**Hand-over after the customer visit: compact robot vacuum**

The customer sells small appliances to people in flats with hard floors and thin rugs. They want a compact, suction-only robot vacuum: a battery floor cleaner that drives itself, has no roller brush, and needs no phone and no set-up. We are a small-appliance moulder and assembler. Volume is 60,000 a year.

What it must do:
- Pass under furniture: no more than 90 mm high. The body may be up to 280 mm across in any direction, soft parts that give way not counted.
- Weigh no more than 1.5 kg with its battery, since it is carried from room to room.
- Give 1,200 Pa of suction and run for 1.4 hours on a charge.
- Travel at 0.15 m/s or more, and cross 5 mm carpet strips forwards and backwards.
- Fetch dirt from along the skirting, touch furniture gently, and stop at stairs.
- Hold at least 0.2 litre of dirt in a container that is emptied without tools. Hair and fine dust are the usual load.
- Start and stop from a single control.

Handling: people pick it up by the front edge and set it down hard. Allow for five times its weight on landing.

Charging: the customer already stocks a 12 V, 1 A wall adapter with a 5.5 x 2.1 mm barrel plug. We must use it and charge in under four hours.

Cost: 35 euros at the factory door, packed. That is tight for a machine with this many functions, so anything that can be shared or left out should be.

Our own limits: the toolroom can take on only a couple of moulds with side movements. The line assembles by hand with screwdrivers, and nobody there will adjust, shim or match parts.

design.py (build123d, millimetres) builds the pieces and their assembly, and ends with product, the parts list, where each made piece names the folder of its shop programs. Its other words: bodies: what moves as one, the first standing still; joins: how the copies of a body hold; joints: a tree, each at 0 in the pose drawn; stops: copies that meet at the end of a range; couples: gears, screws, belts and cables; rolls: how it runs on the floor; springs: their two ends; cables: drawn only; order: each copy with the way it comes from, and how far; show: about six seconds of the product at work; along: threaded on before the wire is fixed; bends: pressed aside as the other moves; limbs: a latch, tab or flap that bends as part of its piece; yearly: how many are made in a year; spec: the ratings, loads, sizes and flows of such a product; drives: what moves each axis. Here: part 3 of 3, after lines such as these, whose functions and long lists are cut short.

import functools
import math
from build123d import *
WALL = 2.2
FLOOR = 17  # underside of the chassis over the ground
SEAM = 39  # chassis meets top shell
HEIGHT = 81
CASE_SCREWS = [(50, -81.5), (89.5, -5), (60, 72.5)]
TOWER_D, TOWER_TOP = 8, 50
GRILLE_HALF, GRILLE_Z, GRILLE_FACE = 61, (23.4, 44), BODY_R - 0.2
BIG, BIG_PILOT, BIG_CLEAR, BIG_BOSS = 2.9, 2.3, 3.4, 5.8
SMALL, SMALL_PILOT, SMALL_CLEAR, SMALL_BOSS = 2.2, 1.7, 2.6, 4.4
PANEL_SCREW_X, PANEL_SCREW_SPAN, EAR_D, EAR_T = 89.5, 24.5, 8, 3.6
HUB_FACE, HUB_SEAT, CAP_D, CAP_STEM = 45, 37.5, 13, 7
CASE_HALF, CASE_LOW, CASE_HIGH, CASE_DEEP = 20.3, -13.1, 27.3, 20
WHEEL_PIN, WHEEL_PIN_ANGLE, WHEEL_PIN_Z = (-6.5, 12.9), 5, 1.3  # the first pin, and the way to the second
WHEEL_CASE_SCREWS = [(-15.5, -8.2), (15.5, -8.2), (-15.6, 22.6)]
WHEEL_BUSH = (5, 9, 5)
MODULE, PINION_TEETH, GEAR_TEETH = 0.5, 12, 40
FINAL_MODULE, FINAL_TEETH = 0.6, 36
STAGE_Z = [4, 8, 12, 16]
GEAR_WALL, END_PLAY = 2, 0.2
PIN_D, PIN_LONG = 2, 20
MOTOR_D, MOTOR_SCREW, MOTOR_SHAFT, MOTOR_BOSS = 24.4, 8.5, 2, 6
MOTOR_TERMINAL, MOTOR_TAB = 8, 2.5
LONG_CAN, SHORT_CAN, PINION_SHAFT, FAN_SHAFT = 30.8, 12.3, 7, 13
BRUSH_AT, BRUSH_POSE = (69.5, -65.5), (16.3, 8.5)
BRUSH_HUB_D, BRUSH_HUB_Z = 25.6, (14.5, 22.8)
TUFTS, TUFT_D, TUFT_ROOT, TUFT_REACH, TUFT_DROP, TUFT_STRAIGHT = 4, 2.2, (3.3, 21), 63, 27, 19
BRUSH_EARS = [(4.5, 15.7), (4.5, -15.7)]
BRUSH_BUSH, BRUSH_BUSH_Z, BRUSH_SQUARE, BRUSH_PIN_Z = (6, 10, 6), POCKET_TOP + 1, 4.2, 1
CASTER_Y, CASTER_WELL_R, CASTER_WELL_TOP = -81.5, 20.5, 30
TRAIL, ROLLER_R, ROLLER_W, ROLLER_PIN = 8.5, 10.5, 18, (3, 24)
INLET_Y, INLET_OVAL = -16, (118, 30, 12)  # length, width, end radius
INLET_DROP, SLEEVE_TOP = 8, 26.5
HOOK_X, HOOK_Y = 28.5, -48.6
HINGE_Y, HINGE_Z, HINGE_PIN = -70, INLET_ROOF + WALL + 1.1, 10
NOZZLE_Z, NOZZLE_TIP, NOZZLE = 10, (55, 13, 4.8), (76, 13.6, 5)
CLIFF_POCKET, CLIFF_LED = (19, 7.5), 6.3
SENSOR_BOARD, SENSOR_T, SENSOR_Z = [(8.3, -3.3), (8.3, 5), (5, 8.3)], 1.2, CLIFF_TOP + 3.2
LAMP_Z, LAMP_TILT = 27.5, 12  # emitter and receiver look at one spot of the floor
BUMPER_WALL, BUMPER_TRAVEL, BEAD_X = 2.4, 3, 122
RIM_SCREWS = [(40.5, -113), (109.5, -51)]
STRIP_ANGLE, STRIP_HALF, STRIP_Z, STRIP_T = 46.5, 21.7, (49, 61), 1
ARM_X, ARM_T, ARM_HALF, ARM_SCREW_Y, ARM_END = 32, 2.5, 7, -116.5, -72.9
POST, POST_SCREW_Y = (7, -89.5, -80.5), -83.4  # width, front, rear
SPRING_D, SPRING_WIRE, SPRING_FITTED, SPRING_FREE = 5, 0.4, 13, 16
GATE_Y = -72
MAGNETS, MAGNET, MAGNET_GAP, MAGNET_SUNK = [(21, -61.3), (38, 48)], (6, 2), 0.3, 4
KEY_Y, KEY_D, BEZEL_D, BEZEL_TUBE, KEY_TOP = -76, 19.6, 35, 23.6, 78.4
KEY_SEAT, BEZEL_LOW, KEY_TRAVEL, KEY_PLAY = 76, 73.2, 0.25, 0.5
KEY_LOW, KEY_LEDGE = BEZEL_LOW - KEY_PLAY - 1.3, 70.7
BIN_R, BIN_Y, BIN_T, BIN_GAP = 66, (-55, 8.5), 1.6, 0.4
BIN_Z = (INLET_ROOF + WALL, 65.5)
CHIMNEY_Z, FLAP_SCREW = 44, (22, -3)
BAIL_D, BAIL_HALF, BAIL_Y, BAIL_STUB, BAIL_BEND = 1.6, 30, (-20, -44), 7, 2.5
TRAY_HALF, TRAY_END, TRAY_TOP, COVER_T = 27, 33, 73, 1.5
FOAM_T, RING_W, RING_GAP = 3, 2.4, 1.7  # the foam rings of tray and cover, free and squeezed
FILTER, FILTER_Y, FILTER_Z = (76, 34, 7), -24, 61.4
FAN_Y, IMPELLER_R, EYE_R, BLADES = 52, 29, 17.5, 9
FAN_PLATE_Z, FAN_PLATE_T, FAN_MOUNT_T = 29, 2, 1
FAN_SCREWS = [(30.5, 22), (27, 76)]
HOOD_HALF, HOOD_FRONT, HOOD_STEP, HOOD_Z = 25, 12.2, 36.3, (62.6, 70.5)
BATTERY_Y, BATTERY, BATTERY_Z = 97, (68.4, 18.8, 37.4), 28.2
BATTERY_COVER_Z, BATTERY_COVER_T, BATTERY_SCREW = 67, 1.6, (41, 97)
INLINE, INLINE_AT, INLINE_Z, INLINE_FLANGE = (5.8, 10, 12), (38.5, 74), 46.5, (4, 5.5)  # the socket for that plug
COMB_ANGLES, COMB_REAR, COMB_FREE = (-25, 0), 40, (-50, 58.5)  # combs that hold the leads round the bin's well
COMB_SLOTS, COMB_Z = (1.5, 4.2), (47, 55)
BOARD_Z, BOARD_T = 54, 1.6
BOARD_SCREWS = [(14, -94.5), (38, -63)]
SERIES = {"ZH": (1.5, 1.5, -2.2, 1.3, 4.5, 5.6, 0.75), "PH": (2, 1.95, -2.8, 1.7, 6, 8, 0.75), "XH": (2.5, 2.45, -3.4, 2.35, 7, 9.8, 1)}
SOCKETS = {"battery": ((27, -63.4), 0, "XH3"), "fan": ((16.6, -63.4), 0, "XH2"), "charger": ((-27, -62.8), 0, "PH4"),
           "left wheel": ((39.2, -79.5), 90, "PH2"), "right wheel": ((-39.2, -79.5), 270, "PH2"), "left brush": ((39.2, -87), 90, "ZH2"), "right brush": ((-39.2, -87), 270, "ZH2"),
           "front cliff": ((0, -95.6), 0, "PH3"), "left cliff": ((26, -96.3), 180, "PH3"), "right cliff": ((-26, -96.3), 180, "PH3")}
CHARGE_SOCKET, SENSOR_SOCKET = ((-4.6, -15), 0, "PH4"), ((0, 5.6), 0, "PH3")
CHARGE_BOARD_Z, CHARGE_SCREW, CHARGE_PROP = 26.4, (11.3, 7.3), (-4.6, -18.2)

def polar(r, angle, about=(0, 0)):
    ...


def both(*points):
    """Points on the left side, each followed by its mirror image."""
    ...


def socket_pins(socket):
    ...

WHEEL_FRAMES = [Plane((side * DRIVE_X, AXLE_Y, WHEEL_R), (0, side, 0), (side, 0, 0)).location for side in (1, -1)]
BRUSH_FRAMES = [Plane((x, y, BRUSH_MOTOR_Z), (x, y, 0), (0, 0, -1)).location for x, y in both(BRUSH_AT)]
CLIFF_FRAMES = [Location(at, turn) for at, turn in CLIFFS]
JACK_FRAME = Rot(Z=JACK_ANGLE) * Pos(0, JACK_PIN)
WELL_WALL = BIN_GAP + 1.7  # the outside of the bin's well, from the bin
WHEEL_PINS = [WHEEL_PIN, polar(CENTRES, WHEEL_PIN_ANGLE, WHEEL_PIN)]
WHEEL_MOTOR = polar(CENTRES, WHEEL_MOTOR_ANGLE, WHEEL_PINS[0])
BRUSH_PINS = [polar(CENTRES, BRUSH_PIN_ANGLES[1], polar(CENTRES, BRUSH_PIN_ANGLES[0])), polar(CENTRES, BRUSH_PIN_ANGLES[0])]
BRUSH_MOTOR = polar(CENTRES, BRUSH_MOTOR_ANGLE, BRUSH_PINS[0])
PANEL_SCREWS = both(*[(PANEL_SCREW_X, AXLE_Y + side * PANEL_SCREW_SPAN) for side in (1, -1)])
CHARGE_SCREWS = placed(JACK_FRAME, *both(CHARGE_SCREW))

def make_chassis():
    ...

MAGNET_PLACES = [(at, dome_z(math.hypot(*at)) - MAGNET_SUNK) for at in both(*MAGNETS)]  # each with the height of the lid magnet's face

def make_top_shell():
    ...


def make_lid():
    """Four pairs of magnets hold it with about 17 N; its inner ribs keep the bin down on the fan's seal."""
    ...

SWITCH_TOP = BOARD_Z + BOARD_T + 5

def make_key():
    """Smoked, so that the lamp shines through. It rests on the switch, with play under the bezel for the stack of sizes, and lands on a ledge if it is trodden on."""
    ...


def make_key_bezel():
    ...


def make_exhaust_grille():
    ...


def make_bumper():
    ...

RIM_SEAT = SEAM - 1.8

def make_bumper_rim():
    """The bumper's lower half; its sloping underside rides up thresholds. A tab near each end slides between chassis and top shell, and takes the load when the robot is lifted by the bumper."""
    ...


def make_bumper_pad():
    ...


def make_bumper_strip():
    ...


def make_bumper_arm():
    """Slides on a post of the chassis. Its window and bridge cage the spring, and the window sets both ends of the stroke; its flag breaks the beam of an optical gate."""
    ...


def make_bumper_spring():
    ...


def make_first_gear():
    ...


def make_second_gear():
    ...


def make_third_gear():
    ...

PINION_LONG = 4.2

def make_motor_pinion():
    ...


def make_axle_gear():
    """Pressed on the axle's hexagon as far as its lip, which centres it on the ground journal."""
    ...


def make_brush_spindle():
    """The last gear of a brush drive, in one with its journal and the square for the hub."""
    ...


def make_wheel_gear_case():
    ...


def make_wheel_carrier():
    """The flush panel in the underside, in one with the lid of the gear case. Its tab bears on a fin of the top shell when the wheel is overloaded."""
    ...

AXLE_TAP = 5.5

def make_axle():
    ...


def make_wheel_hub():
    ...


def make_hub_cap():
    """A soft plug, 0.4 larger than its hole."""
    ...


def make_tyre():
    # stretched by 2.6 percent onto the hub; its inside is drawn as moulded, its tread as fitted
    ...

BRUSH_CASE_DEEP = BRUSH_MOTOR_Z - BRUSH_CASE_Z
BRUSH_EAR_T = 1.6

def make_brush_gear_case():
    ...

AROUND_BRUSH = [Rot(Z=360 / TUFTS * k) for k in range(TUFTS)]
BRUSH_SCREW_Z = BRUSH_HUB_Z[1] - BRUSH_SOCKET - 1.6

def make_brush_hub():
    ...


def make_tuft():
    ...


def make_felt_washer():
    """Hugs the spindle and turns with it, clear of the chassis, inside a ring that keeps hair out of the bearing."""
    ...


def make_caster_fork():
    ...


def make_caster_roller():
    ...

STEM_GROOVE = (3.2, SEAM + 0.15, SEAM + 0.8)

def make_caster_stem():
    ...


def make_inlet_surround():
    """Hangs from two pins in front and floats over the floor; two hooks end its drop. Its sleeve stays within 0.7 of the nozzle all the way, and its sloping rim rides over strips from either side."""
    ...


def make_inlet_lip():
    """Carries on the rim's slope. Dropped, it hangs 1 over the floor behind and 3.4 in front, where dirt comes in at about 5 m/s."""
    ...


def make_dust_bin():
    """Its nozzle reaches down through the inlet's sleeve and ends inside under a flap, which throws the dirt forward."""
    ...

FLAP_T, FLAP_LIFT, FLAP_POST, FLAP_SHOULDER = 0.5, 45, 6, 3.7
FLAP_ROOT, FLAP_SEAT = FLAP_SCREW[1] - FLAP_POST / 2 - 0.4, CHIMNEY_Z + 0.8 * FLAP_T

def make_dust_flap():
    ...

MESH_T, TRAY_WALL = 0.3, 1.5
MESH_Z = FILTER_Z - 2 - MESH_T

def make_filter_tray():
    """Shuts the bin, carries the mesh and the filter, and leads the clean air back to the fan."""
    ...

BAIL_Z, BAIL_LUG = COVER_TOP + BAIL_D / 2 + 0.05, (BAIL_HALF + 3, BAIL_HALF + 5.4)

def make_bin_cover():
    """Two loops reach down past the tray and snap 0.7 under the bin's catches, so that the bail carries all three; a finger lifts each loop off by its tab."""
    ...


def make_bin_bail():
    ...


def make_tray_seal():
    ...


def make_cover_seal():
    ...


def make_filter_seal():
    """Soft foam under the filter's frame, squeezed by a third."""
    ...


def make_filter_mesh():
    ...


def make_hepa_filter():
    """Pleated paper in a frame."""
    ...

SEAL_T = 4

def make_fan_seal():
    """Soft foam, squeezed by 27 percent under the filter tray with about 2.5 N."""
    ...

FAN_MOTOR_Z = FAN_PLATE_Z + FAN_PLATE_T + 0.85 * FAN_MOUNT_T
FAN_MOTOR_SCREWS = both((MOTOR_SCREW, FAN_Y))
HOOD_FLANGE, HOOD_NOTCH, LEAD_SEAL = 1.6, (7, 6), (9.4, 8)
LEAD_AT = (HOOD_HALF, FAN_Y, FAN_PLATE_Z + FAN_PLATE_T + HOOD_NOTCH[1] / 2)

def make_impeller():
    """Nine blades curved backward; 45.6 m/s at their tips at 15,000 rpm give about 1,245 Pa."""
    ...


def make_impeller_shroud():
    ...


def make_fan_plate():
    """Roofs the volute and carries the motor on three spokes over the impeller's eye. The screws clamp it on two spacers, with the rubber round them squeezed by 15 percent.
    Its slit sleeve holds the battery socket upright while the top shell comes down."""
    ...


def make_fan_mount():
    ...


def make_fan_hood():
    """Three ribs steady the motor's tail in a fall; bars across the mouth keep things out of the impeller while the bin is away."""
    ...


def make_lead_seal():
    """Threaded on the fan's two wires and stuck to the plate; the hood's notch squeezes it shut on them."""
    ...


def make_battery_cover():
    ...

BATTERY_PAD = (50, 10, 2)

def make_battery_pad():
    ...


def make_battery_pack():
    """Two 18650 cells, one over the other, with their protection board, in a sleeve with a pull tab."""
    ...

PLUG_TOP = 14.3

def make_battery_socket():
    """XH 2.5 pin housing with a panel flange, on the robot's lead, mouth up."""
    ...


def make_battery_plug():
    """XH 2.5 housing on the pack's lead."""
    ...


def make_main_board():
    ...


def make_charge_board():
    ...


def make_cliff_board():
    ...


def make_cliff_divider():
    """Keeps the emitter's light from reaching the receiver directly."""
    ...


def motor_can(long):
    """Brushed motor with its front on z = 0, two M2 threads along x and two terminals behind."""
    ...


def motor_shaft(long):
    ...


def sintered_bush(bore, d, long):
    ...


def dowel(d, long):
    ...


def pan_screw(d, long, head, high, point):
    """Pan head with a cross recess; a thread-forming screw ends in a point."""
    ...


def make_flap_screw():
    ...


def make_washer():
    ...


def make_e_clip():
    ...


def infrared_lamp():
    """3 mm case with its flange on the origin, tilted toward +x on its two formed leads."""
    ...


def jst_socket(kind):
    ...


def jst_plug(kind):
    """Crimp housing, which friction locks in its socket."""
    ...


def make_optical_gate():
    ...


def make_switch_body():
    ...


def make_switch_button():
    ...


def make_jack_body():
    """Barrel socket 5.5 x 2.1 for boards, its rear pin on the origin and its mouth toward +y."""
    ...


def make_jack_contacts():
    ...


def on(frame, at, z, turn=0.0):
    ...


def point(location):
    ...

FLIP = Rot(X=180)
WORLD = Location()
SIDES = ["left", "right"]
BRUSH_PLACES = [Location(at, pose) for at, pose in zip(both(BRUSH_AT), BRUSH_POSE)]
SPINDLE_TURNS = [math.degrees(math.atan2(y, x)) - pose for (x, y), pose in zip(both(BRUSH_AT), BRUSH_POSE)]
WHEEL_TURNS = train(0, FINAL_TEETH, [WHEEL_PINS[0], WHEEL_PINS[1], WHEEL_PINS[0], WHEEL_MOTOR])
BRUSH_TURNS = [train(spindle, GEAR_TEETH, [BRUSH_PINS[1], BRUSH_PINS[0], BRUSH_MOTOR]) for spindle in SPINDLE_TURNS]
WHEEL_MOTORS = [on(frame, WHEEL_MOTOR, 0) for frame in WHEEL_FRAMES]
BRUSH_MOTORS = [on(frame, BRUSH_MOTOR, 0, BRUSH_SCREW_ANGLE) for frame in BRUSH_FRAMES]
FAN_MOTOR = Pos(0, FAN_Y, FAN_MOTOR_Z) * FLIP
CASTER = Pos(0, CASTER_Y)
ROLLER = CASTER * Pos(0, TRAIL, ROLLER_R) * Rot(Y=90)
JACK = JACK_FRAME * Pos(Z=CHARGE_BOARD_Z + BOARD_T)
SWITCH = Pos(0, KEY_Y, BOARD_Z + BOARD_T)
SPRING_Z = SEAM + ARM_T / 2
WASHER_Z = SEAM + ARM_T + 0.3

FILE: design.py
# every socket on a board: the board's top face, the socket, and the board's copy
BOARD_SOCKETS = [*[(Pos(Z=BOARD_Z + BOARD_T), socket, "Main board-1") for socket in SOCKETS.values()], (JACK, CHARGE_SOCKET, "Charge board-1"),
                 *[(f * Pos(Z=SENSOR_Z + SENSOR_T), SENSOR_SOCKET, f"Cliff sensor board-{k + 1}") for k, f in enumerate(CLIFF_FRAMES)]]


def in_sockets(kind, part):
    shape = part(kind)
    return [on(face, at, 0, way) * shape for face, (at, way, this), _ in BOARD_SOCKETS if this == kind]


def plug_tops(face, socket):
    return [point(on(face, at, SERIES[socket[2][:2]][5])) for at in socket_pins(socket)]


def lead(socket, way, ends, arrive, d, colours, step=None):
    """Wires that rise from a plug on the main board, run along the way one over another (or a step apart), and reach their ends, pole to pole, in the direction `arrive`."""
    wires = []
    for k, (start, end, colour) in enumerate(zip(plug_tops(Pos(Z=BOARD_Z + BOARD_T), SOCKETS[socket]), ends, colours)):
        aside = Vector(step or (0, 0, d)) * (k - (len(ends) - 1) / 2)
        middle = [["frame", [round(v, 2) for v in Vector(at) + aside]] for at in way]
        wires.append({"d": d, "finish": f"{colour} plastic", "through": [["frame", start, [0, 0, 1]], *middle, ["frame", list(end), list(arrive)]]})
    return wires


def through_combs(slot, z):
    """The way round the left side of the bin's well, in one slot of its combs."""
    off = WELL_WALL + COMB_SLOTS[slot]
    side = [polar(BIN_R + off, angle) for angle in (COMB_ANGLES[0] - 11, COMB_ANGLES[0], sum(COMB_ANGLES) / 2, COMB_ANGLES[1])]
    rear = [polar(6 + off, 45, (BIN_R - 6, BIN_Y[1] - 6)), *[(x, BIN_Y[1] + off) for x in (BIN_R - 8, COMB_REAR + 6, COMB_REAR - 0.8)]]
    return [(x, y, z) for x, y in side + rear]


def terminals(motor, long):
    return [point(motor * Pos(x, y, -long - MOTOR_TAB)) for x, y in both((MOTOR_TERMINAL, 0))]


def mirrored(way):
    return [(-x, y, z) for x, y, z in way]


if __name__ == "__main__":
    screw_small, screw_long, screw_big = pan_screw(SMALL, 6.5, 4.2, 1.8, True), pan_screw(SMALL, 13, 4.2, 1.8, True), pan_screw(BIG, 9.5, 5.5, 2.4, True)
    screw_m2x4, screw_m2x6 = pan_screw(2, 4, 4, 1.6, False), pan_screw(2, 6, 4, 1.6, False)
    wheel_case, carrier, axle, axle_gear, hub, cap, tyre = make_wheel_gear_case(), make_wheel_carrier(), make_axle(), make_axle_gear(), make_wheel_hub(), make_hub_cap(), make_tyre()
    pinion, first_gear, second_gear, third_gear = make_motor_pinion(), make_first_gear(), make_second_gear(), make_third_gear()
    brush_case, spindle, brush_hub, tuft, felt = make_brush_gear_case(), make_brush_spindle(), make_brush_hub(), make_tuft(), make_felt_washer()
    long_motor, short_motor, short_shaft = motor_can(LONG_CAN), motor_can(SHORT_CAN), motor_shaft(PINION_SHAFT)
    wheel_bush, brush_bush = sintered_bush(*WHEEL_BUSH), sintered_bush(*BRUSH_BUSH)
    gear_pin, hinge_pin, magnet = dowel(PIN_D, PIN_LONG), dowel(PIN_D, HINGE_PIN), dowel(*MAGNET)
    strip, arm, spring, washer, gate = make_bumper_strip(), make_bumper_arm(), make_bumper_spring(), make_washer(), make_optical_gate()
    cliff_board, divider, lamp, flap_screw = make_cliff_board(), make_cliff_divider(), infrared_lamp(), make_flap_screw()
    wheels, brushes = WHEEL_FRAMES, list(zip(BRUSH_FRAMES, BRUSH_TURNS))
    assembly = Compound(children=[
        WORLD * make_chassis(),  # Chassis-1
        WORLD * make_top_shell(),  # Top shell-1
        *[on(WORLD, at, TOWER_TOP - WALL) * FLIP * screw_big for at in both(*CASE_SCREWS)],  # Case screw
        WORLD * make_exhaust_grille(),  # Exhaust grille-1
        WORLD * make_lid(),  # Lid-1
        *[on(WORLD, at, z) * magnet for at, z in MAGNET_PLACES],  # Lid magnet
        *[on(WORLD, at, z - MAGNET_GAP) * FLIP * magnet for at, z in MAGNET_PLACES],  # Shell magnet
        Pos(0, KEY_Y) * make_key(),  # Key-1
        Pos(0, KEY_Y) * make_key_bezel(),  # Key bezel-1
        WORLD * make_bumper(),  # Bumper-1
        WORLD * make_bumper_rim(),  # Bumper rim-1
        WORLD * make_bumper_pad(),  # Bumper pad-1
        *[Rot(Z=side * STRIP_ANGLE) * strip for side in (1, -1)],  # Bumper strip
        *[on(WORLD, at, RIM_SEAT) * FLIP * screw_small for at in both(*RIM_SCREWS)],  # Rim screw
        *[on(WORLD, at, SEAM) * arm for at in both((ARM_X, 0))],  # Bumper arm
        *[on(WORLD, at, SEAM) * FLIP * screw_long for at in both((ARM_X, ARM_SCREW_Y))],  # Arm screw
        *[on(WORLD, at, SPRING_Z) * Rot(X=90) * spring for at in both((ARM_X, POST[1]))],  # Bumper spring
        *[on(WORLD, at, WASHER_Z) * washer for at in both((ARM_X, POST_SCREW_Y))],  # Post washer
        *[on(WORLD, at, WASHER_Z + 0.8) * screw_big for at in both((ARM_X, POST_SCREW_Y))],  # Post screw
        *[f * carrier for f in wheels],  # Wheel carrier
        *[f * wheel_case for f in wheels],  # Wheel gear case
        *[on(f, at, 0) * FLIP * screw_small for f in wheels for at in WHEEL_CASE_SCREWS],  # Gear case screw
        *[on(WORLD, at, FLOOR + EAR_T - 1.6) * FLIP * screw_small for at in PANEL_SCREWS],  # Panel screw
        *[m * long_motor for m in WHEEL_MOTORS],  # Wheel motor
        *[m * short_shaft for m in WHEEL_MOTORS],  # Wheel motor shaft
        *[m * short_motor for m in BRUSH_MOTORS],  # Brush motor
        *[m * short_shaft for m in BRUSH_MOTORS],  # Brush motor shaft
        *[on(m, at, GEAR_WALL) * screw_m2x4 for m in WHEEL_MOTORS + BRUSH_MOTORS for at in both((MOTOR_SCREW, 0))],  # Motor screw with locking patch
        *[on(f, WHEEL_MOTOR, PINION_SHAFT - PINION_LONG, WHEEL_TURNS[3]) * pinion for f in wheels],  # Motor pinion
        *[on(f, BRUSH_MOTOR, PINION_SHAFT - PINION_LONG, turns[2]) * pinion for f, turns in brushes],  # Motor pinion
        *[on(f, WHEEL_PINS[0], STAGE_Z[0], WHEEL_TURNS[2]) * first_gear for f in wheels],  # First gear
        *[on(f, BRUSH_PINS[0], STAGE_Z[0], turns[1]) * first_gear for f, turns in brushes],  # First gear
        *[on(f, WHEEL_PINS[1], STAGE_Z[1], WHEEL_TURNS[1]) * second_gear for f in wheels],  # Second gear
        *[on(f, BRUSH_PINS[1], STAGE_Z[1], turns[0]) * second_gear for f, turns in brushes],  # Second gear
        *[on(f, WHEEL_PINS[0], STAGE_Z[2], WHEEL_TURNS[0]) * third_gear for f in wheels],  # Third gear
        *[f * Pos(Z=STAGE_Z[3]) * axle_gear for f in wheels],  # Axle gear
        *[on(f, at, WHEEL_PIN_Z) * gear_pin for f in wheels for at in WHEEL_PINS],  # Wheel gear pin
        *[f * Pos(Z=z) * wheel_bush for f in wheels for z in (GEAR_WALL - WHEEL_BUSH[2], CASE_DEEP)],  # Axle bush
        *[f * axle for f in wheels],  # Axle
        *[f * hub for f in wheels],  # Wheel hub
        *[f * tyre for f in wheels],  # Tyre
        *[f * Pos(Z=HUB_SEAT + 2) * screw_m2x6 for f in wheels],  # Hub screw with locking patch
        *[f * Pos(Z=HUB_FACE) * cap for f in wheels],  # Hub cap
        *[f * brush_case for f in BRUSH_FRAMES],  # Brush gear case
        *[on(f, at, BRUSH_CASE_DEEP - BRUSH_EAR_T) * FLIP * screw_small for f in BRUSH_FRAMES for at in BRUSH_EARS],  # Brush case screw
        *[on(f, at, BRUSH_PIN_Z) * gear_pin for f in BRUSH_FRAMES for at in BRUSH_PINS],  # Brush gear pin
        *[on(WORLD, at, BRUSH_BUSH_Z) * brush_bush for at in both(BRUSH_AT)],  # Brush bush
        *[on(f, (0, 0), STAGE_Z[2], pose) * spindle for f, pose in zip(BRUSH_FRAMES, SPINDLE_TURNS)],  # Brush spindle
        *[place * Pos(Z=BRUSH_HUB_Z[1]) * felt for place in BRUSH_PLACES],  # Felt washer
        *[place * brush_hub for place in BRUSH_PLACES],  # Brush hub
        *[place * f * tuft for place in BRUSH_PLACES for f in AROUND_BRUSH],  # Bristle tuft
        *[place * Pos(Z=BRUSH_SCREW_Z) * FLIP * screw_small for place in BRUSH_PLACES],  # Brush screw
        CASTER * make_caster_fork(),  # Caster fork-1
        CASTER * make_caster_stem(),  # Caster stem-1
        CASTER * Pos(Z=STEM_GROOVE[1] + 0.02) * make_e_clip(),  # Stem clip-1
        ROLLER * make_caster_roller(),  # Caster roller-1
        ROLLER * Pos(Z=-ROLLER_PIN[1] / 2) * dowel(*ROLLER_PIN),  # Roller pin-1
        WORLD * make_inlet_surround(),  # Inlet surround-1
        WORLD * make_inlet_lip(),  # Inlet lip-1
        *[Pos(x - HINGE_PIN / 2, y, HINGE_Z) * Rot(Y=90) * hinge_pin for x, y in both((HOOK_X, HINGE_Y))],  # Inlet pin
        WORLD * make_dust_bin(),  # Dust bin-1
        Pos(Z=CHIMNEY_Z) * make_dust_flap(),  # Dust flap-1
        *[on(WORLD, at, FLAP_SEAT) * flap_screw for at in both(FLAP_SCREW)],  # Flap screw
        WORLD * make_filter_tray(),  # Filter tray-1
        Pos(Z=BIN_Z[1] - FOAM_T) * make_tray_seal(),  # Tray seal-1
        Pos(Z=MESH_Z) * make_filter_mesh(),  # Filter mesh-1
        Pos(Z=MESH_Z + MESH_T) * make_filter_seal(),  # Filter seal-1
        Pos(Z=FILTER_Z) * make_hepa_filter(),  # HEPA filter-1
        WORLD * make_bin_cover(),  # Bin cover-1
        Pos(Z=TRAY_TOP - FOAM_T) * make_cover_seal(),  # Cover seal-1
        Pos(Z=BAIL_Z) * make_bin_bail(),  # Bin bail-1

        Pos(Z=HOOD_Z[0]) * make_fan_seal(),  # Fan seal-1
        WORLD * make_fan_hood(),  # Fan hood-1
        Plane(LEAD_AT, (0, 1, 0), (1, 0, 0)).offset(-SEAL_T / 2).location * make_lead_seal(),  # Lead seal-1
        WORLD * make_fan_plate(),  # Fan plate-1
        *[on(WORLD, at, FAN_PLATE_Z + FAN_PLATE_T + HOOD_FLANGE) * screw_big for at in both(*FAN_SCREWS)],  # Fan screw
        Pos(0, FAN_Y, FAN_PLATE_Z + FAN_PLATE_T) * make_fan_mount(),  # Fan mount-1
        FAN_MOTOR * long_motor,  # Fan motor-1
        FAN_MOTOR * motor_shaft(FAN_SHAFT),  # Fan motor shaft-1
        *[on(WORLD, at, FAN_PLATE_Z) * FLIP * screw_m2x6 for at in FAN_MOTOR_SCREWS],  # Fan motor screw with locking patch
        Pos(0, FAN_Y) * make_impeller(),  # Impeller-1
        Pos(0, FAN_Y) * make_impeller_shroud(),  # Impeller shroud-1
        Pos(0, BATTERY_Y, BATTERY_Z) * make_battery_pack(),  # Battery pack-1
        Pos(*INLINE_AT, INLINE_Z) * make_battery_socket(),  # Battery socket-1
        Pos(*INLINE_AT, INLINE_Z) * make_battery_plug(),  # Battery plug-1
        WORLD * make_battery_cover(),  # Battery cover-1
        Pos(0, BATTERY_Y, BATTERY_COVER_Z - BATTERY_PAD[2]) * make_battery_pad(),  # Battery pad-1
        *[on(WORLD, at, BATTERY_COVER_Z + BATTERY_COVER_T) * screw_small for at in both(BATTERY_SCREW)],  # Battery cover screw
        Pos(Z=BOARD_Z) * make_main_board(),  # Main board-1
        *[on(WORLD, at, BOARD_Z + BOARD_T) * screw_small for at in both(*BOARD_SCREWS)],  # Board screw
        *[on(WORLD, at, BOARD_Z) * gate for at in both((ARM_X, GATE_Y))],  # Bumper optical gate
        SWITCH * make_switch_body(),  # Start switch-1
        SWITCH * make_switch_button(),  # Start switch button-1
        JACK_FRAME * Pos(Z=CHARGE_BOARD_Z) * make_charge_board(),  # Charge board-1
        *[on(WORLD, at, CHARGE_BOARD_Z + BOARD_T) * screw_small for at in CHARGE_SCREWS],  # Board screw
        JACK * make_jack_body(),  # Charge jack-1
        JACK * make_jack_contacts(),  # Charge jack contacts-1
        *[f * Pos(Z=SENSOR_Z) * cliff_board for f in CLIFF_FRAMES],  # Cliff sensor board
        *[f * Pos(-CLIFF_LED, 0, LAMP_Z) * FLIP * lamp for f in CLIFF_FRAMES],  # Cliff emitter
        *[on(f, (CLIFF_LED, 0), LAMP_Z, 180) * FLIP * lamp for f in CLIFF_FRAMES],  # Cliff receiver
        *[f * divider for f in CLIFF_FRAMES],  # Cliff divider
        *[f * Pos(Z=SENSOR_Z + SENSOR_T) * screw_long for f in CLIFF_FRAMES],  # Cliff sensor screw
        *[part for part in in_sockets("XH3", jst_socket)],  # XH3 socket
        *[part for part in in_sockets("XH3", jst_plug)],  # XH3 plug
        *[part for part in in_sockets("XH2", jst_socket)],  # XH2 socket
        *[part for part in in_sockets("XH2", jst_plug)],  # XH2 plug
        *[part for part in in_sockets("PH4", jst_socket)],  # PH4 socket
        *[part for part in in_sockets("PH4", jst_plug)],  # PH4 plug
        *[part for part in in_sockets("PH3", jst_socket)],  # PH3 socket
        *[part for part in in_sockets("PH3", jst_plug)],  # PH3 plug
        *[part for part in in_sockets("PH2", jst_socket)],  # PH2 socket
        *[part for part in in_sockets("PH2", jst_plug)],  # PH2 plug
        *[part for part in in_sockets("ZH2", jst_socket)],  # ZH2 socket
        *[part for part in in_sockets("ZH2", jst_plug)],  # ZH2 plug
    ])


# ================================================================ product

UP, DOWN, AHEAD = [0, 0, 1], [0, 0, -1], [0, -1, 0]
STAGE, LID_LIFT = -GEAR_TEETH / PINION_TEETH, 110
BLACK, GLOSS, WHITE = "#2e2e2e plastic", "#565656 plastic", "white plastic"
WHEEL_MOTOR_NAME = "brushed DC motor 370, 24.4 x 30.8, 7.4 V, 7000 rpm, 2 mN m, knurled shaft, with suppression capacitors"
BRUSH_MOTOR_NAME = "brushed DC motor 300, 24.4 x 12.3, 7.4 V, 6000 rpm, 0.8 mN m, knurled shaft, with suppression capacitors"
FAN_MOTOR_NAME = "brushed DC motor 370, 24.4 x 30.8, 7.4 V, 15000 rpm, 9.5 W, knurled shaft, with suppression capacitors"
SWITCH_NAME = "tactile switch 6 x 6 x 5, surface mount, 1.6 N"
JACK_NAME = "DC-005 power jack for a 5.5 x 2.1 plug, through-hole, 24 V 2.5 A"
MOTOR_THREADS = [{"male": False, "d": 2, "pitch": 0.4, "from": [x, y, 0], "to": [x, y, -3.6]} for x, y in both((MOTOR_SCREW, 0))]


def made(name, material, finish, **more):
    return {name: {"folder": name.lower().replace(" ", "_"), "material": material, "finish": finish, **more}}


def bought(names, what, **more):
    return {name: {"bought": what, **more} for name in names.split(", ")}


def motor(name, what, grams):
    return {**bought(name, what, material="steel", finish="zinc steel", grams=grams, threads=MOTOR_THREADS), **bought(f"{name} shaft", what, material="steel", finish="steel", grams=0.3)}


def copies(name, *numbers):
    return [f"{name}-{n}" for n in numbers]


def share(name, side, each):
    """The copies of a piece that belong to one side, or one drive."""
    return copies(name, *range(side * each + 1, (side + 1) * each + 1))


def put(what, way=None, travel=30):
    return {"put": [what] if isinstance(what, str) else what, **({"from": way, "travel": travel} if way else {})}


def group(name, *steps):
    return {"group": name, "steps": list(steps)}


def hinge(name, at, axis, on_body="frame", **more):
    return {"name": name, "type": "hinge", "on": on_body, "moves": name, "at": at, "axis": axis, **more}


def slide(name, at, axis, travel, **more):
    return {"name": name, "type": "slide", "on": "frame", "moves": name, "at": at, "axis": axis, "range": [0, travel], **more}


bodies = {
    "frame": ["Chassis-1"],
    "bumper": ["Bumper-1", "Bumper rim-1", "Bumper pad-1", *copies("Bumper strip", 1, 2), *copies("Rim screw", 1, 2, 3, 4), *copies("Bumper arm", 1, 2), *copies("Arm screw", 1, 2)],
    "caster swivel": ["Caster fork-1", "Caster stem-1", "Stem clip-1", "Roller pin-1"],
    "caster roller": ["Caster roller-1"],
    "inlet": ["Inlet surround-1", "Inlet lip-1", *copies("Inlet pin", 1, 2)],
    "fan": ["Fan motor shaft-1", "Impeller-1", "Impeller shroud-1"],
    "switch": ["Start switch button-1"],
    "key": ["Key-1"],
    "lid": ["Lid-1", *copies("Lid magnet", 1, 2, 3, 4)],
    "bin": ["Dust bin-1", "Dust flap-1", *copies("Flap screw", 1, 2), "Filter tray-1", "Tray seal-1", "Filter mesh-1", "Filter seal-1", "HEPA filter-1", "Bin cover-1", "Cover seal-1"],
    "bail": ["Bin bail-1"],
}
joints = [
    slide("bumper", [0, POST_SCREW_Y, SPRING_Z], [0, 1, 0], BUMPER_TRAVEL),  # a blow at one side also skews it within its play
    hinge("caster swivel", [0, CASTER_Y, CASTER_WELL_TOP], UP),
    hinge("caster roller", point(ROLLER), [1, 0, 0], "caster swivel"),
    hinge("inlet", [0, HINGE_Y, HINGE_Z], [-1, 0, 0], range=[0, INLET_DROP], holds_by="posed"),
    hinge("fan", [0, FAN_Y, FAN_MOTOR_Z], UP),
    slide("switch", [0, KEY_Y, SWITCH_TOP], DOWN, KEY_TRAVEL, holds_by=["Start switch button-1", "Start switch-1"]),
    slide("key", [0, KEY_Y, KEY_LOW], UP, KEY_PLAY, on="switch"),
    slide("lid", [0, 0, HEIGHT], UP, LID_LIFT, comes_out=True, lifts_off=True),  # the magnets keep it on, not its weight alone
    slide("bin", [0, INLET_Y, BIN_Z[0]], UP, 72, comes_out=True, lifts_off=True, after={"lid": LID_LIFT}),  # the lid keeps it down, not its weight alone
    hinge("bail", [0, BAIL_Y[0], BAIL_Z], [-1, 0, 0], "bin", range=[0, 180], slack=True, after={"lid": LID_LIFT}),
]
drives = [{"joint": "fan", "by": ["Fan motor-1", "Fan motor shaft-1"], "rated": 0.0042, "peak": 0.01, "speed": 90000}]
couples, sub_assemblies = [], []
joins = [
    ["Key bezel-1", "Top shell-1", "glue"], ["Bumper pad-1", "Bumper-1", "glue"], ["Caster stem-1", "Caster fork-1", "press"], ["Roller pin-1", "Caster fork-1", "snap"],
    ["Stem clip-1", "Caster stem-1", "snap"], ["Inlet lip-1", "Inlet surround-1", "glue"],
    ["Tray seal-1", "Filter tray-1", "glue"], ["Cover seal-1", "Bin cover-1", "glue"], ["Bin cover-1", "Dust bin-1", "snap"], ["Battery plug-1", "Battery socket-1", "press"],
    ["Filter seal-1", "Filter mesh-1", "glue"], ["Lead seal-1", "Fan plate-1", "glue"],
    ["Fan seal-1", "Fan hood-1", "glue"], ["Impeller-1", "Fan motor shaft-1", "press"], ["Impeller shroud-1", "Impeller-1", "weld"],  # by ultrasound
    ["Battery pad-1", "Battery cover-1", "glue"], ["Start switch-1", "Main board-1", "solder"], ["Charge jack contacts-1", "Charge board-1", "solder"],
    *[[f"{part} magnet-{n}", holder, "glue"] for part, holder in (("Lid", "Lid-1"), ("Shell", "Top shell-1")) for n in (1, 2, 3, 4)],
    *[[f"Cliff {part}-{n}", f"Cliff sensor board-{n}", "solder"] for part in ("emitter", "receiver") for n in (1, 2, 3)],
]
sockets_on, plugs = {}, []
for k, (_, (_, _, kind), board) in enumerate(BOARD_SOCKETS):
    number = sum(other[2] == kind for _, other, _ in BOARD_SOCKETS[:k + 1])
    sockets_on.setdefault(board, []).append(f"{kind} socket-{number}")
    plugs.append(f"{kind} plug-{number}")
    joins += [[sockets_on[board][-1], board, "solder"], [plugs[-1], sockets_on[board][-1], "press"]]
for k, side in enumerate(SIDES):
    n, m, out, inward = k + 1, k + 3, [1 - 2 * k, 0, 0], [2 * k - 1, 0, 0]
    wheel_train = [(f"{side} wheel", (0, 0), f"Axle gear-{n}"), (f"{side} wheel third gear", WHEEL_PINS[0], f"Third gear-{n}"), (f"{side} wheel second gear", WHEEL_PINS[1], f"Second gear-{n}"),
                   (f"{side} wheel first gear", WHEEL_PINS[0], f"First gear-{n}"), (f"{side} wheel rotor", WHEEL_MOTOR, f"Motor pinion-{n}")]
    brush_train = [(f"{side} brush", (0, 0), f"Brush spindle-{n}"), (f"{side} brush second gear", BRUSH_PINS[1], f"Second gear-{m}"),
                   (f"{side} brush first gear", BRUSH_PINS[0], f"First gear-{m}"), (f"{side} brush rotor", BRUSH_MOTOR, f"Motor pinion-{m}")]
    for gears, frame, axis, ratios in ((wheel_train, WHEEL_FRAMES[k], [1, 0, 0], [-FINAL_TEETH / PINION_TEETH, STAGE, STAGE, STAGE]), (brush_train, BRUSH_FRAMES[k], [0, 0, 2 * k - 1], [STAGE] * 3)):
        for name, at, gear in gears:
            bodies[name] = [gear]
            joints.append(hinge(name, point(on(frame, at, STAGE_Z[2])), axis))
        couples += [{"follows": fast[0], "drive": slow[0], "ratio": ratio, "between": [fast[2], slow[2]]} for slow, fast, ratio in zip(gears, gears[1:], ratios)]
    bodies[f"{side} wheel"] += [f"Axle-{n}", f"Wheel hub-{n}", f"Tyre-{n}", f"Hub screw with locking patch-{n}", f"Hub cap-{n}"]
    bodies[f"{side} wheel rotor"] += [f"Wheel motor shaft-{n}"]
    bodies[f"{side} brush"] += [f"Brush hub-{n}", f"Brush screw-{n}", f"Felt washer-{n}", *share("Bristle tuft", k, TUFTS)]
    bodies[f"{side} brush rotor"] += [f"Brush motor shaft-{n}"]
    drives += [{"joint": f"{side} wheel", "by": [f"Wheel motor-{n}", f"Wheel motor shaft-{n}"], "rated": 0.1, "peak": 0.2, "speed": 360},
               {"joint": f"{side} brush", "by": [f"Brush motor-{n}", f"Brush motor shaft-{n}"], "rated": 0.02, "peak": 0.04, "speed": 900}]
    inner_bush, outer_bush = share("Axle bush", k, 2)
    joins += [
        [inner_bush, f"Wheel gear case-{n}", "press"], [outer_bush, f"Wheel carrier-{n}", "press"], *[[pin, f"Wheel gear case-{n}", "press"] for pin in share("Wheel gear pin", k, 2)],
        [f"Motor pinion-{n}", f"Wheel motor shaft-{n}", "press"], [f"Axle gear-{n}", f"Axle-{n}", "press"], [f"Tyre-{n}", f"Wheel hub-{n}", "press"], [f"Hub cap-{n}", f"Wheel hub-{n}", "press"],
        [f"Brush bush-{n}", "Chassis-1", "press"], *[[pin, "Chassis-1", "press"] for pin in share("Brush gear pin", k, 2)], [f"Motor pinion-{m}", f"Brush motor shaft-{n}", "press"],
        *[[bundle, f"Brush hub-{n}", "press"] for bundle in share("Bristle tuft", k, TUFTS)],  # each is driven in with a wire anchor that bites into the hub
        [f"Bumper strip-{n}", "Bumper-1", "glue"], [f"Inlet pin-{n}", "Inlet surround-1", "snap"], [f"Bumper optical gate-{n}", "Main board-1", "solder"],
    ]
    along_tufts = [point(Rot(Z=BRUSH_POSE[k]) * f * Rot(Y=TUFT_DROP) * Pos(X=1)) for f in AROUND_BRUSH]
    sub_assemblies += [
        group(f"{side} carrier", put(f"Wheel carrier-{n}"), put(outer_bush, inward, 20)),
        group(f"{side} wheel", put(f"Wheel hub-{n}"), put(f"Tyre-{n}", out)),
        group(f"{side} wheel drive", put(f"Wheel gear case-{n}"), put([inner_bush, *share("Wheel gear pin", k, 2)], out), put([f"Wheel motor-{n}", f"Wheel motor shaft-{n}"], inward),
              put([f"Motor pinion-{n}", *share("Motor screw with locking patch", k, 2)], out), put(f"First gear-{n}", out), put(f"Second gear-{n}", out), put(f"Third gear-{n}", out), put(f"Axle-{n}", out),
              put(f"Axle gear-{n}", out), put(f"@{side} carrier", out, 70), put(share("Gear case screw", k, 3), inward, 12), put(f"@{side} wheel", out), put(f"Hub screw with locking patch-{n}", out), put(f"Hub cap-{n}", out)),
        group(f"{side} arm", put(f"Bumper arm-{n}"), put(f"Bumper spring-{n}", DOWN)),
        group(f"{side} brush motor", put(f"Brush gear case-{n}"), put([f"Brush motor-{n}", f"Brush motor shaft-{n}"], UP), put([f"Motor pinion-{m}", *share("Motor screw with locking patch", k + 2, 2)], DOWN)),
        group(f"{side} brush", put(f"Brush hub-{n}"), *[put(bundle, way, 12) for bundle, way in zip(share("Bristle tuft", k, TUFTS), along_tufts)]),
    ]

order = [
    *sub_assemblies,
    group("roller", put("Caster roller-1"), put("Roller pin-1", [1, 0, 0])),
    group("caster", put("Caster fork-1"), put("Caster stem-1", UP), put("@roller", DOWN)),
    group("inlet", put("Inlet surround-1"), put("Inlet lip-1", DOWN)),
    *[group(f"cliff sensor {n}", put(f"Cliff sensor board-{n}"), put([f"Cliff emitter-{n}", f"Cliff receiver-{n}"], DOWN), put(sockets_on[f"Cliff sensor board-{n}"], UP)) for n in (1, 2, 3)],
    group("charger", put("Charge board-1"), put(["Charge jack-1", "Charge jack contacts-1"], UP), put(sockets_on["Charge board-1"], UP)),
    group("impeller", put("Impeller-1"), put("Impeller shroud-1", UP)),
    group("fan", put("Fan plate-1"), put("Fan mount-1", UP), put(["Fan motor-1", "Fan motor shaft-1"], UP), put(copies("Fan motor screw with locking patch", 1, 2), DOWN), put("@impeller", DOWN), put("Lead seal-1", UP)),
    group("hood", put("Fan hood-1"), put("Fan seal-1", UP)),
    group("main board", put("Main board-1"), put(copies("Bumper optical gate", 1, 2), DOWN), put(["Start switch-1", "Start switch button-1"], UP), put(sockets_on["Main board-1"], UP)),
    group("bumper", put("Bumper-1"), put("Bumper pad-1", AHEAD), put(copies("Bumper strip", 1, 2), AHEAD)),
    group("battery cover", put("Battery cover-1"), put("Battery pad-1", DOWN)),
    group("tray", put("Filter tray-1"), put("Tray seal-1", DOWN)),
    group("mesh", put("Filter mesh-1"), put("Filter seal-1", UP)),
    group("cover", put("Bin cover-1"), put("Cover seal-1", DOWN), {"put": ["Bin bail-1"], "in_place": "opened"}),
    group("bin", put("Dust bin-1"), put("Dust flap-1", UP, 40), put(copies("Flap screw", 1, 2), UP, 45), put("@tray", UP), put("@mesh", UP), put("HEPA filter-1", UP), put("@cover", UP)),
    group("lid", put("Lid-1"), put(copies("Lid magnet", 1, 2, 3, 4), DOWN)),
    group("top shell", put("Top shell-1"), put("Key-1", UP), put("Key bezel-1", UP), put(copies("Shell magnet", 1, 2, 3, 4), UP)),
    put("Chassis-1"), put([*copies("Brush bush", 1, 2), *copies("Brush gear pin", 1, 2, 3, 4)], UP),  # pressed in at the moulding shop
    put("@caster", DOWN, 40), put("Stem clip-1", [-1, 0, 0], 10),
    {"put": ["@inlet"], "path": [[0, -0.7, 0], [0, 0, -20]]}, put(copies("Inlet pin", 1, 2), UP),
    *[put(f"@cliff sensor {n}", UP) for n in (1, 2, 3)], put(copies("Cliff divider", 1, 2, 3), DOWN), put(copies("Cliff sensor screw", 1, 2, 3), UP),
    put("@charger", UP), put(copies("Board screw", 5, 6), UP),
    put(copies("Brush spindle", 1, 2), UP), put(copies("Second gear", 3, 4), UP), put(copies("First gear", 3, 4), UP),
    put("@left brush motor", UP), put("@right brush motor", UP), put(copies("Brush case screw", 1, 2, 3, 4), UP),
    {"put": ["@left wheel drive"], "path": [[0, 0, -4], [90, 0, 0]]}, {"put": ["@right wheel drive"], "path": [[0, 0, -4], [-90, 0, 0]]}, put(copies("Panel screw", 1, 2, 3, 4), DOWN),
    put("@fan", UP, 50), put("@hood", UP, 50), put(copies("Fan screw", 1, 2, 3, 4), UP, 50),
    put("@left arm", UP), put("@right arm", UP), put(copies("Post washer", 1, 2), UP), put(copies("Post screw", 1, 2), UP),
    put("@main board", UP), put(copies("Board screw", 1, 2, 3, 4), UP), put(plugs, UP), put("Battery socket-1", UP),
    put("Exhaust grille-1", UP), put("@top shell", UP, 60), put(copies("Case screw", 1, 2, 3, 4, 5, 6), DOWN, 50),
    put("@bumper", AHEAD, 100), put(copies("Arm screw", 1, 2), DOWN), put("Bumper rim-1", AHEAD, 100), put(copies("Rim screw", 1, 2, 3, 4), DOWN),
    put("Battery pack-1", UP, 60), put("Battery plug-1", UP, 35), put("@battery cover", UP), put(copies("Battery cover screw", 1, 2), UP), put("@bin", UP, 75), put("@lid", UP, 40),
    put(copies("Felt washer", 1, 2), DOWN), put("@left brush", DOWN), put("@right brush", DOWN), put(copies("Brush screw", 1, 2), DOWN),
]

POWER_WIRE, SIGNAL_WIRE = 1.2, 0.9  # 24 and 28 AWG; the brush motors' ZH contacts take only the thinner
AMPS = {"ZH": 1, "PH": 2, "XH": 3}
PAIR, THREE, FOUR = ["red", "black"], ["red", "yellow", "black"], ["red", "yellow", "white", "black"]
POLES = [INLINE_AT[1] + 2.5 * k for k in (-1, 0, 1)]
LOW_IN_COMB, HIGH_IN_COMB = COMB_Z[0] + 1.9, COMB_Z[0] + 4.9
TO_WHEEL = [(41, -75, 68), (45, -66, 66.5), (48.5, -55, 59), *through_combs(1, HIGH_IN_COMB - 0.6)]
TO_CLIFF = [(28.5, -92, 68), (34, -78, 67), (42, -67, 62.5), (48, -57, 54.5), *through_combs(1, LOW_IN_COMB - 0.3)[:2], (71.5, -23, 48.8), (84, -16.5, 50), (101, -13, 51.5)]
CHARGE_ENDS, *SENSOR_ENDS = [plug_tops(face, socket) for face, socket, _ in BOARD_SOCKETS[len(SOCKETS):]]

product = {
    "name": "Robot vacuum cleaner, suction only, 250 mm",
    "yearly": 60000,
    "pieces": {
        **made("Chassis", "ABS", BLACK), **made("Top shell", "ABS", BLACK), **made("Lid", "ABS", BLACK), **made("Exhaust grille", "ABS", BLACK),
        **made("Key", "PC", GLOSS), **made("Key bezel", "PC", "clear"),
        **made("Bumper", "ABS", GLOSS), **made("Bumper rim", "ABS", GLOSS), **made("Bumper pad", "rubber EPDM", "black rubber"), **made("Bumper strip", "rubber EPDM", "black rubber"),
        **made("Bumper arm", "acetal (POM)", BLACK), **made("Bumper spring", "stainless steel 304", "stainless steel"),
        **made("Wheel carrier", "ABS", BLACK), **made("Wheel gear case", "ABS", BLACK), **made("Wheel hub", "ABS", GLOSS), **made("Hub cap", "TPE", "#565656 rubber"), **made("Tyre", "TPE", "#333333 rubber"),
        **made("Axle", "cold-heading steel C10C", "zinc steel", threads=[{"male": False, "d": 2, "pitch": 0.4, "from": [0, 0, HUB_SEAT], "to": [0, 0, HUB_SEAT - AXLE_TAP]}]),
        **made("Motor pinion", "acetal (POM)", WHITE), **made("First gear", "PA6", WHITE), **made("Second gear", "acetal (POM)", WHITE), **made("Third gear", "PA6", WHITE), **made("Axle gear", "acetal (POM)", WHITE),
        **made("Brush gear case", "ABS", BLACK), **made("Brush spindle", "PA6", WHITE), **made("Brush hub", "PA6", BLACK), **made("Felt washer", "felt", "dark grey felt"),
        **made("Caster fork", "ABS", "#3c3c3c plastic"), **made("Caster roller", "PA6", BLACK), **made("Caster stem", "cold-heading steel C10C", "zinc steel"),
        **made("Inlet surround", "ABS", BLACK), **made("Inlet lip", "TPE", "#333333 rubber"),
        **made("Dust bin", "PC", "clear"), **made("Dust flap", "silicone", "grey rubber", flexible=True), **made("Filter tray", "ABS", "grey plastic"), **made("Filter mesh", "fabric", "white fabric"), **made("Bin cover", "ABS", "grey plastic"),
        **made("Bin bail", "stainless steel 304", "stainless steel"),
        **made("Tray seal", "foam", "black foam"), **made("Cover seal", "foam", "black foam"), **made("Filter seal", "foam", "black foam"), **made("Lead seal", "foam", "black foam"),
        **made("Fan seal", "foam", "black foam"), **made("Fan hood", "ABS", BLACK), **made("Fan plate", "ABS", BLACK), **made("Fan mount", "rubber NBR", "black rubber"),
        **made("Impeller", "PA6", WHITE), **made("Impeller shroud", "PA6", WHITE),
        **made("Battery cover", "ABS", BLACK), **made("Battery pad", "foam", "black foam"),
        **made("Main board", "FR4", "green"), **made("Charge board", "FR4", "green"), **made("Cliff sensor board", "FR4", "green"), **made("Cliff divider", "ABS", "black plastic"),
        **motor("Wheel motor", WHEEL_MOTOR_NAME, 51), **motor("Brush motor", BRUSH_MOTOR_NAME, 22), **motor("Fan motor", FAN_MOTOR_NAME, 54),
        **bought("Battery pack", "lithium-ion battery pack 2 x 18650, 7.4 V 3.0 Ah, with protection board and thermistor", material="lithium-ion cells", finish="blue plastic", grams=106),
        **bought("Battery socket", "keyed in-line pin housing XH 2.5 with panel flange, 3 poles, 3 A", material="PA6", finish=WHITE, grams=0.7),
        **bought("Battery plug", "keyed crimp housing XH 2.5 on the pack's lead, 3 poles, 3 A", material="PA6", finish=WHITE, grams=0.4),
        **{f"{kind} {part}": {"bought": f"JST {kind[:2]} {what}, {kind[2:]} poles, {AMPS[kind[:2]]} A", "material": "PA6", "finish": WHITE, "grams": round(0.04 * int(kind[2:]) * SERIES[kind[:2]][0], 2)}
           for _, (_, _, kind), _ in BOARD_SOCKETS for part, what in (("socket", "upright keyed header"), ("plug", "keyed crimp housing"))},
        **bought("HEPA filter", "pleated HEPA filter 76 x 34 x 7", material="filter paper", finish="white paper", grams=4),
        **bought("Bristle tuft", "tuft of nylon bristles 0.18 x 60", material="PA6", finish="#262626 plastic", grams=0.2, flexible=True),
        **bought("Axle bush", "sintered bronze bush 5 x 9 x 5", material="sintered bronze", finish="bronze", grams=1.45),
        **bought("Brush bush", "sintered bronze bush 6 x 10 x 6", material="sintered bronze", finish="bronze", grams=2),
        **bought("Bumper optical gate", "slotted optical switch ITR9608, 5 mm gap", material="PC", finish="black plastic", grams=0.7),
        **bought("Cliff emitter", "infrared LED 3 mm, 940 nm, 20 mA", material="epoxy", finish="light grey plastic", grams=0.1),
        **bought("Cliff receiver", "infrared phototransistor 3 mm with daylight filter, SFH309FA", material="epoxy", finish="dark grey plastic", grams=0.1),
        **bought("Start switch", SWITCH_NAME, material="pa6", finish="black plastic", grams=0.25), **bought("Start switch button", SWITCH_NAME, material="pom", finish="grey plastic", grams=0.03),
        **bought("Charge jack", JACK_NAME, material="pbt", finish="black plastic", grams=1.2), **bought("Charge jack contacts", JACK_NAME, material="brass, nickel-plated", finish="nickel", grams=0.4),
        **bought("Post washer", "large or penny washer ISO7093 M3, 9 x 0.8, zinc steel", material="steel", finish="zinc steel", grams=0.35),
        **bought("Lid magnet, Shell magnet", "MAGNET 6x2"), **bought("Stem clip", "DIN6799 3.2"), **bought("Roller pin", "ISO2338 3x24"),
        **bought("Wheel gear pin, Brush gear pin", "ISO2338 2x20"), **bought("Inlet pin", "ISO2338 2x10"),
        **bought("Flap screw", "flange-head thread-forming screw 2.2 x 6.5, flange 6, cross recess", material="steel", finish="zinc steel", grams=0.35,
                 threads=[{"male": True, "d": SMALL, "pitch": -0.8, "from": [0, 0, 0], "to": [0, 0, -6.5]}]),
        **bought("Case screw, Post screw, Fan screw", "TAPPING 2.9x9.5"), **bought("Arm screw, Cliff sensor screw", "TAPPING 2.2x13"),
        **bought("Rim screw, Gear case screw, Panel screw, Brush case screw, Brush screw, Battery cover screw, Board screw", "TAPPING 2.2x6.5"),
        **bought("Motor screw with locking patch", "ISO7045 M2x4"), **bought("Hub screw with locking patch, Fan motor screw with locking patch", "ISO7045 M2x6"),
    },
    "bodies": bodies,
    "joins": joins,
    "joints": joints,
    "couples": couples,
    "drives": drives,
    "stops": [
        {"joint": "bumper", "at": 0, "between": ["Bumper arm-1", "Chassis-1"]}, {"joint": "bumper", "at": BUMPER_TRAVEL, "between": ["Bumper arm-1", "Chassis-1"]},
        {"joint": "inlet", "at": INLET_DROP, "between": ["Inlet surround-1", "Chassis-1"]},
        {"joint": "key", "at": 0, "between": ["Key-1", "Start switch button-1"]}, {"joint": "key", "at": KEY_PLAY, "between": ["Key-1", "Key bezel-1"]},
        {"joint": "switch", "at": KEY_TRAVEL, "between": ["Start switch button-1", "Start switch-1"]},
    ],
    "springs": [{"copy": f"Bumper spring-{n + 1}", "from": ["frame", [x, y, SPRING_Z]], "to": ["bumper", [x, y - SPRING_FITTED, SPRING_Z]]} for n, (x, y) in enumerate(both((ARM_X, POST[1])))],
    "limbs": [{"name": "dust flap", "of": "Dust flap-1", "box": [[-NOZZLE[0], 2 * INLET_Y, -1], [NOZZLE[0], FLAP_ROOT, 1]], "at": [0, FLAP_ROOT, CHIMNEY_Z + FLAP_T / 2], "axis": [-1, 0, 0], "range": [0, FLAP_LIFT]}],
    # the tufts also flex on the floor and on what they brush past
    "bends": [[bundle, low] for bundle in copies("Bristle tuft", *range(1, 2 * TUFTS + 1)) for low in ("Caster roller-1", "Inlet lip-1")],
    "rolls": {"along": AHEAD, "wheels": [["left wheel", "Tyre-1"], ["right wheel", "Tyre-2"], ["caster roller", "Caster roller-1"]]},
    # Rails: VBAT, 7.4 V from the pack, 1.8 A mean and 3 A at most, through the plug in the bay, lead "battery", and a slow 3 A fuse; +3V3, 80 mA, from a regulator on the main board;
    #   12 V 1 A from the wall adapter, through the jack to the two-cell charger on the charge board, which gives 8.4 V at 1 A, reads the pack's thermistor and reports the adapter's plug, lead "charger".
    # Each side has a DRV8847: one bridge, limited to 0.32 A (0.2 N m), for its wheel motor (leads "left wheel", "right wheel"), and one, 0.18 A, for its brush motor ("left brush", "right brush").
    #   The controller reads each motor's own voltage while its bridge coasts, and so finds a stall.
    # Fan motor: a MOSFET with a free-wheel diode and a shunt, 1.3 A, lead "fan"; it is ramped up under 1.9 A, and cut when it stays over 1.8 A.
    # Cliff sensors: three analogue inputs, leads "front cliff", "left cliff" and "right cliff". The emitters are pulsed and the dark reading is subtracted; a blinded input counts as a drop.
    # The bumper's gates and the start switch sit on the main board. Each press resets the controller in hardware, hung or not, and pull-downs then cut the bridges and the fan.
    #   They also go off after a stall, at the end of a run and while the adapter's plug is in. A robot at rest starts only on a short press that is let go.
    "cables": [
        *lead("battery", [(33, -64, 69), (41, -58.5, 64), (47.5, -51.5, 54.5), *through_combs(0, LOW_IN_COMB), (34.5, 13.5, 48.5), (31, 20, 47), (31, 36, 45), (37, 51, 42), (INLINE_AT[0], 62, 38.5), (INLINE_AT[0], 68, 38.5)],
              [(INLINE_AT[0], y, INLINE_Z) for y in POLES[::-1]], UP, POWER_WIRE, THREE),
        *[{"d": POWER_WIRE, "finish": f"{colour} plastic", "through": [["frame", [INLINE_AT[0], y, INLINE_Z + PLUG_TOP], UP], ["frame", [41.5 + 1.3 * k, 81, 65]], ["frame", [41.5 + 1.3 * k, 86.5, 62 - k]],
                                                                      ["frame", [BATTERY[0] / 2, 89.6, 59.5 - 1.3 * k], [-1, 0, 0]]]} for k, (y, colour) in enumerate(zip(POLES[::-1], THREE))],
        *lead("fan", [(21, -68.5, 69), (33, -68, 70.5), (42, -58.5, 67.3), (47.5, -51.5, 57.8), *through_combs(0, HIGH_IN_COMB), (35.5, 13.2, 51.8), (32.8, 20, 50.5), (33.5, 34, 48.5), (39, 44, 39), (35.5, FAN_Y - 1, 34.4),
                      *[(LEAD_AT[0] + dx, *LEAD_AT[1:]) for dx in (4, 0, -3)], (18.5, FAN_Y, 35.5), (16.5, FAN_Y, 41), (16, FAN_Y + 1, 58), (13, FAN_Y + 4, 66)], terminals(FAN_MOTOR, LONG_CAN), [0, -1, 0], POWER_WIRE, PAIR),
        *lead("charger", mirrored([(33, -64, 68.5), (41, -58.5, 63.5), (47.5, -51.5, 55), *through_combs(0, LOW_IN_COMB + 0.6), (34.5, 13.5, 49), (31, 20, 47.5), (31, 42, 47.5), (36, 56, 49),
                                   *[(dx - COMB_FREE[0], COMB_FREE[1] + COMB_SLOTS[0], LOW_IN_COMB + 0.6) for dx in (-6, 0, 5)], (64.5, 61.5, 46)]), CHARGE_ENDS, DOWN, POWER_WIRE, FOUR),
        *lead("left wheel", [*TO_WHEEL, (36, 16.2, 52), (34.8, 24, 54.5)], terminals(WHEEL_MOTORS[0], LONG_CAN), [1, 0, 0], POWER_WIRE, PAIR),
        *lead("right wheel", mirrored([*TO_WHEEL, (36.3, 15.8, 52), (34.5, 19, 53.5)]), terminals(WHEEL_MOTORS[1], LONG_CAN), [-1, 0, 0], POWER_WIRE, PAIR),
        *lead("left brush", [(42, -84, 67.5), (48, -73, 70), (57, -67, 68)], terminals(BRUSH_MOTORS[0], SHORT_CAN), DOWN, SIGNAL_WIRE, PAIR),
        *lead("right brush", mirrored([(42, -84, 67.5), (48, -73, 70), (60, -63, 68)]), terminals(BRUSH_MOTORS[1], SHORT_CAN), DOWN, SIGNAL_WIRE, PAIR),
        *lead("front cliff", [(0, -99, 67), (0, -102.4, 62)], SENSOR_ENDS[0], DOWN, SIGNAL_WIRE, THREE, step=(2, 0, 0)),
        *lead("left cliff", TO_CLIFF, SENSOR_ENDS[1], DOWN, SIGNAL_WIRE, THREE),
        *lead("right cliff", mirrored(TO_CLIFF), SENSOR_ENDS[2], DOWN, SIGNAL_WIRE, THREE),
    ],
    "order": order,
    "show": [
        {"move": {"switch": KEY_TRAVEL, "inlet": INLET_DROP}, "seconds": 0.4}, {"move": {"switch": 0}, "seconds": 0.2},
        {"move": {"roll": 400, "left brush": 1845, "right brush": 1845, "fan": 7200, "dust flap": FLAP_LIFT}, "seconds": 2.2, "steady": True},
        {"move": {"bumper": BUMPER_TRAVEL}, "seconds": 0.3},
        {"move": {"bumper": 0, "roll": 300, "caster swivel": 180, "fan": 10800, "dust flap": 0}, "seconds": 1},
        {"move": {"lid": LID_LIFT}, "seconds": 0.7}, {"move": {"bail": 90}, "seconds": 0.3}, {"move": {"bin": 72}, "seconds": 0.7}, {"move": {"bin": 0}, "seconds": 0.4}, {"move": {"bail": 0}, "seconds": 0.2}, {"move": {"lid": 0}, "seconds": 0.4},
    ],
    "spec": {"size": [250, 243, HEIGHT], "grams": 1300, "volts": 7.4, "watts": 13.5, "run_hours": 1.4,
             "flows": [{"of": "air", "bar": 0.012, "in": [0, INLET_Y, NOZZLE_Z + 2], "out": [9, FILTER_Y, MESH_Z - 4], "open": {"dust flap": FLAP_LIFT}, "bore": 6},
                       {"of": "air", "bar": 0.012, "in": [0, FILTER_Y, TRAY_TOP - 2.5], "out": [6, GRILLE_FACE - 3, GRILLE_Z[0] + 4], "bore": 4}]},
}
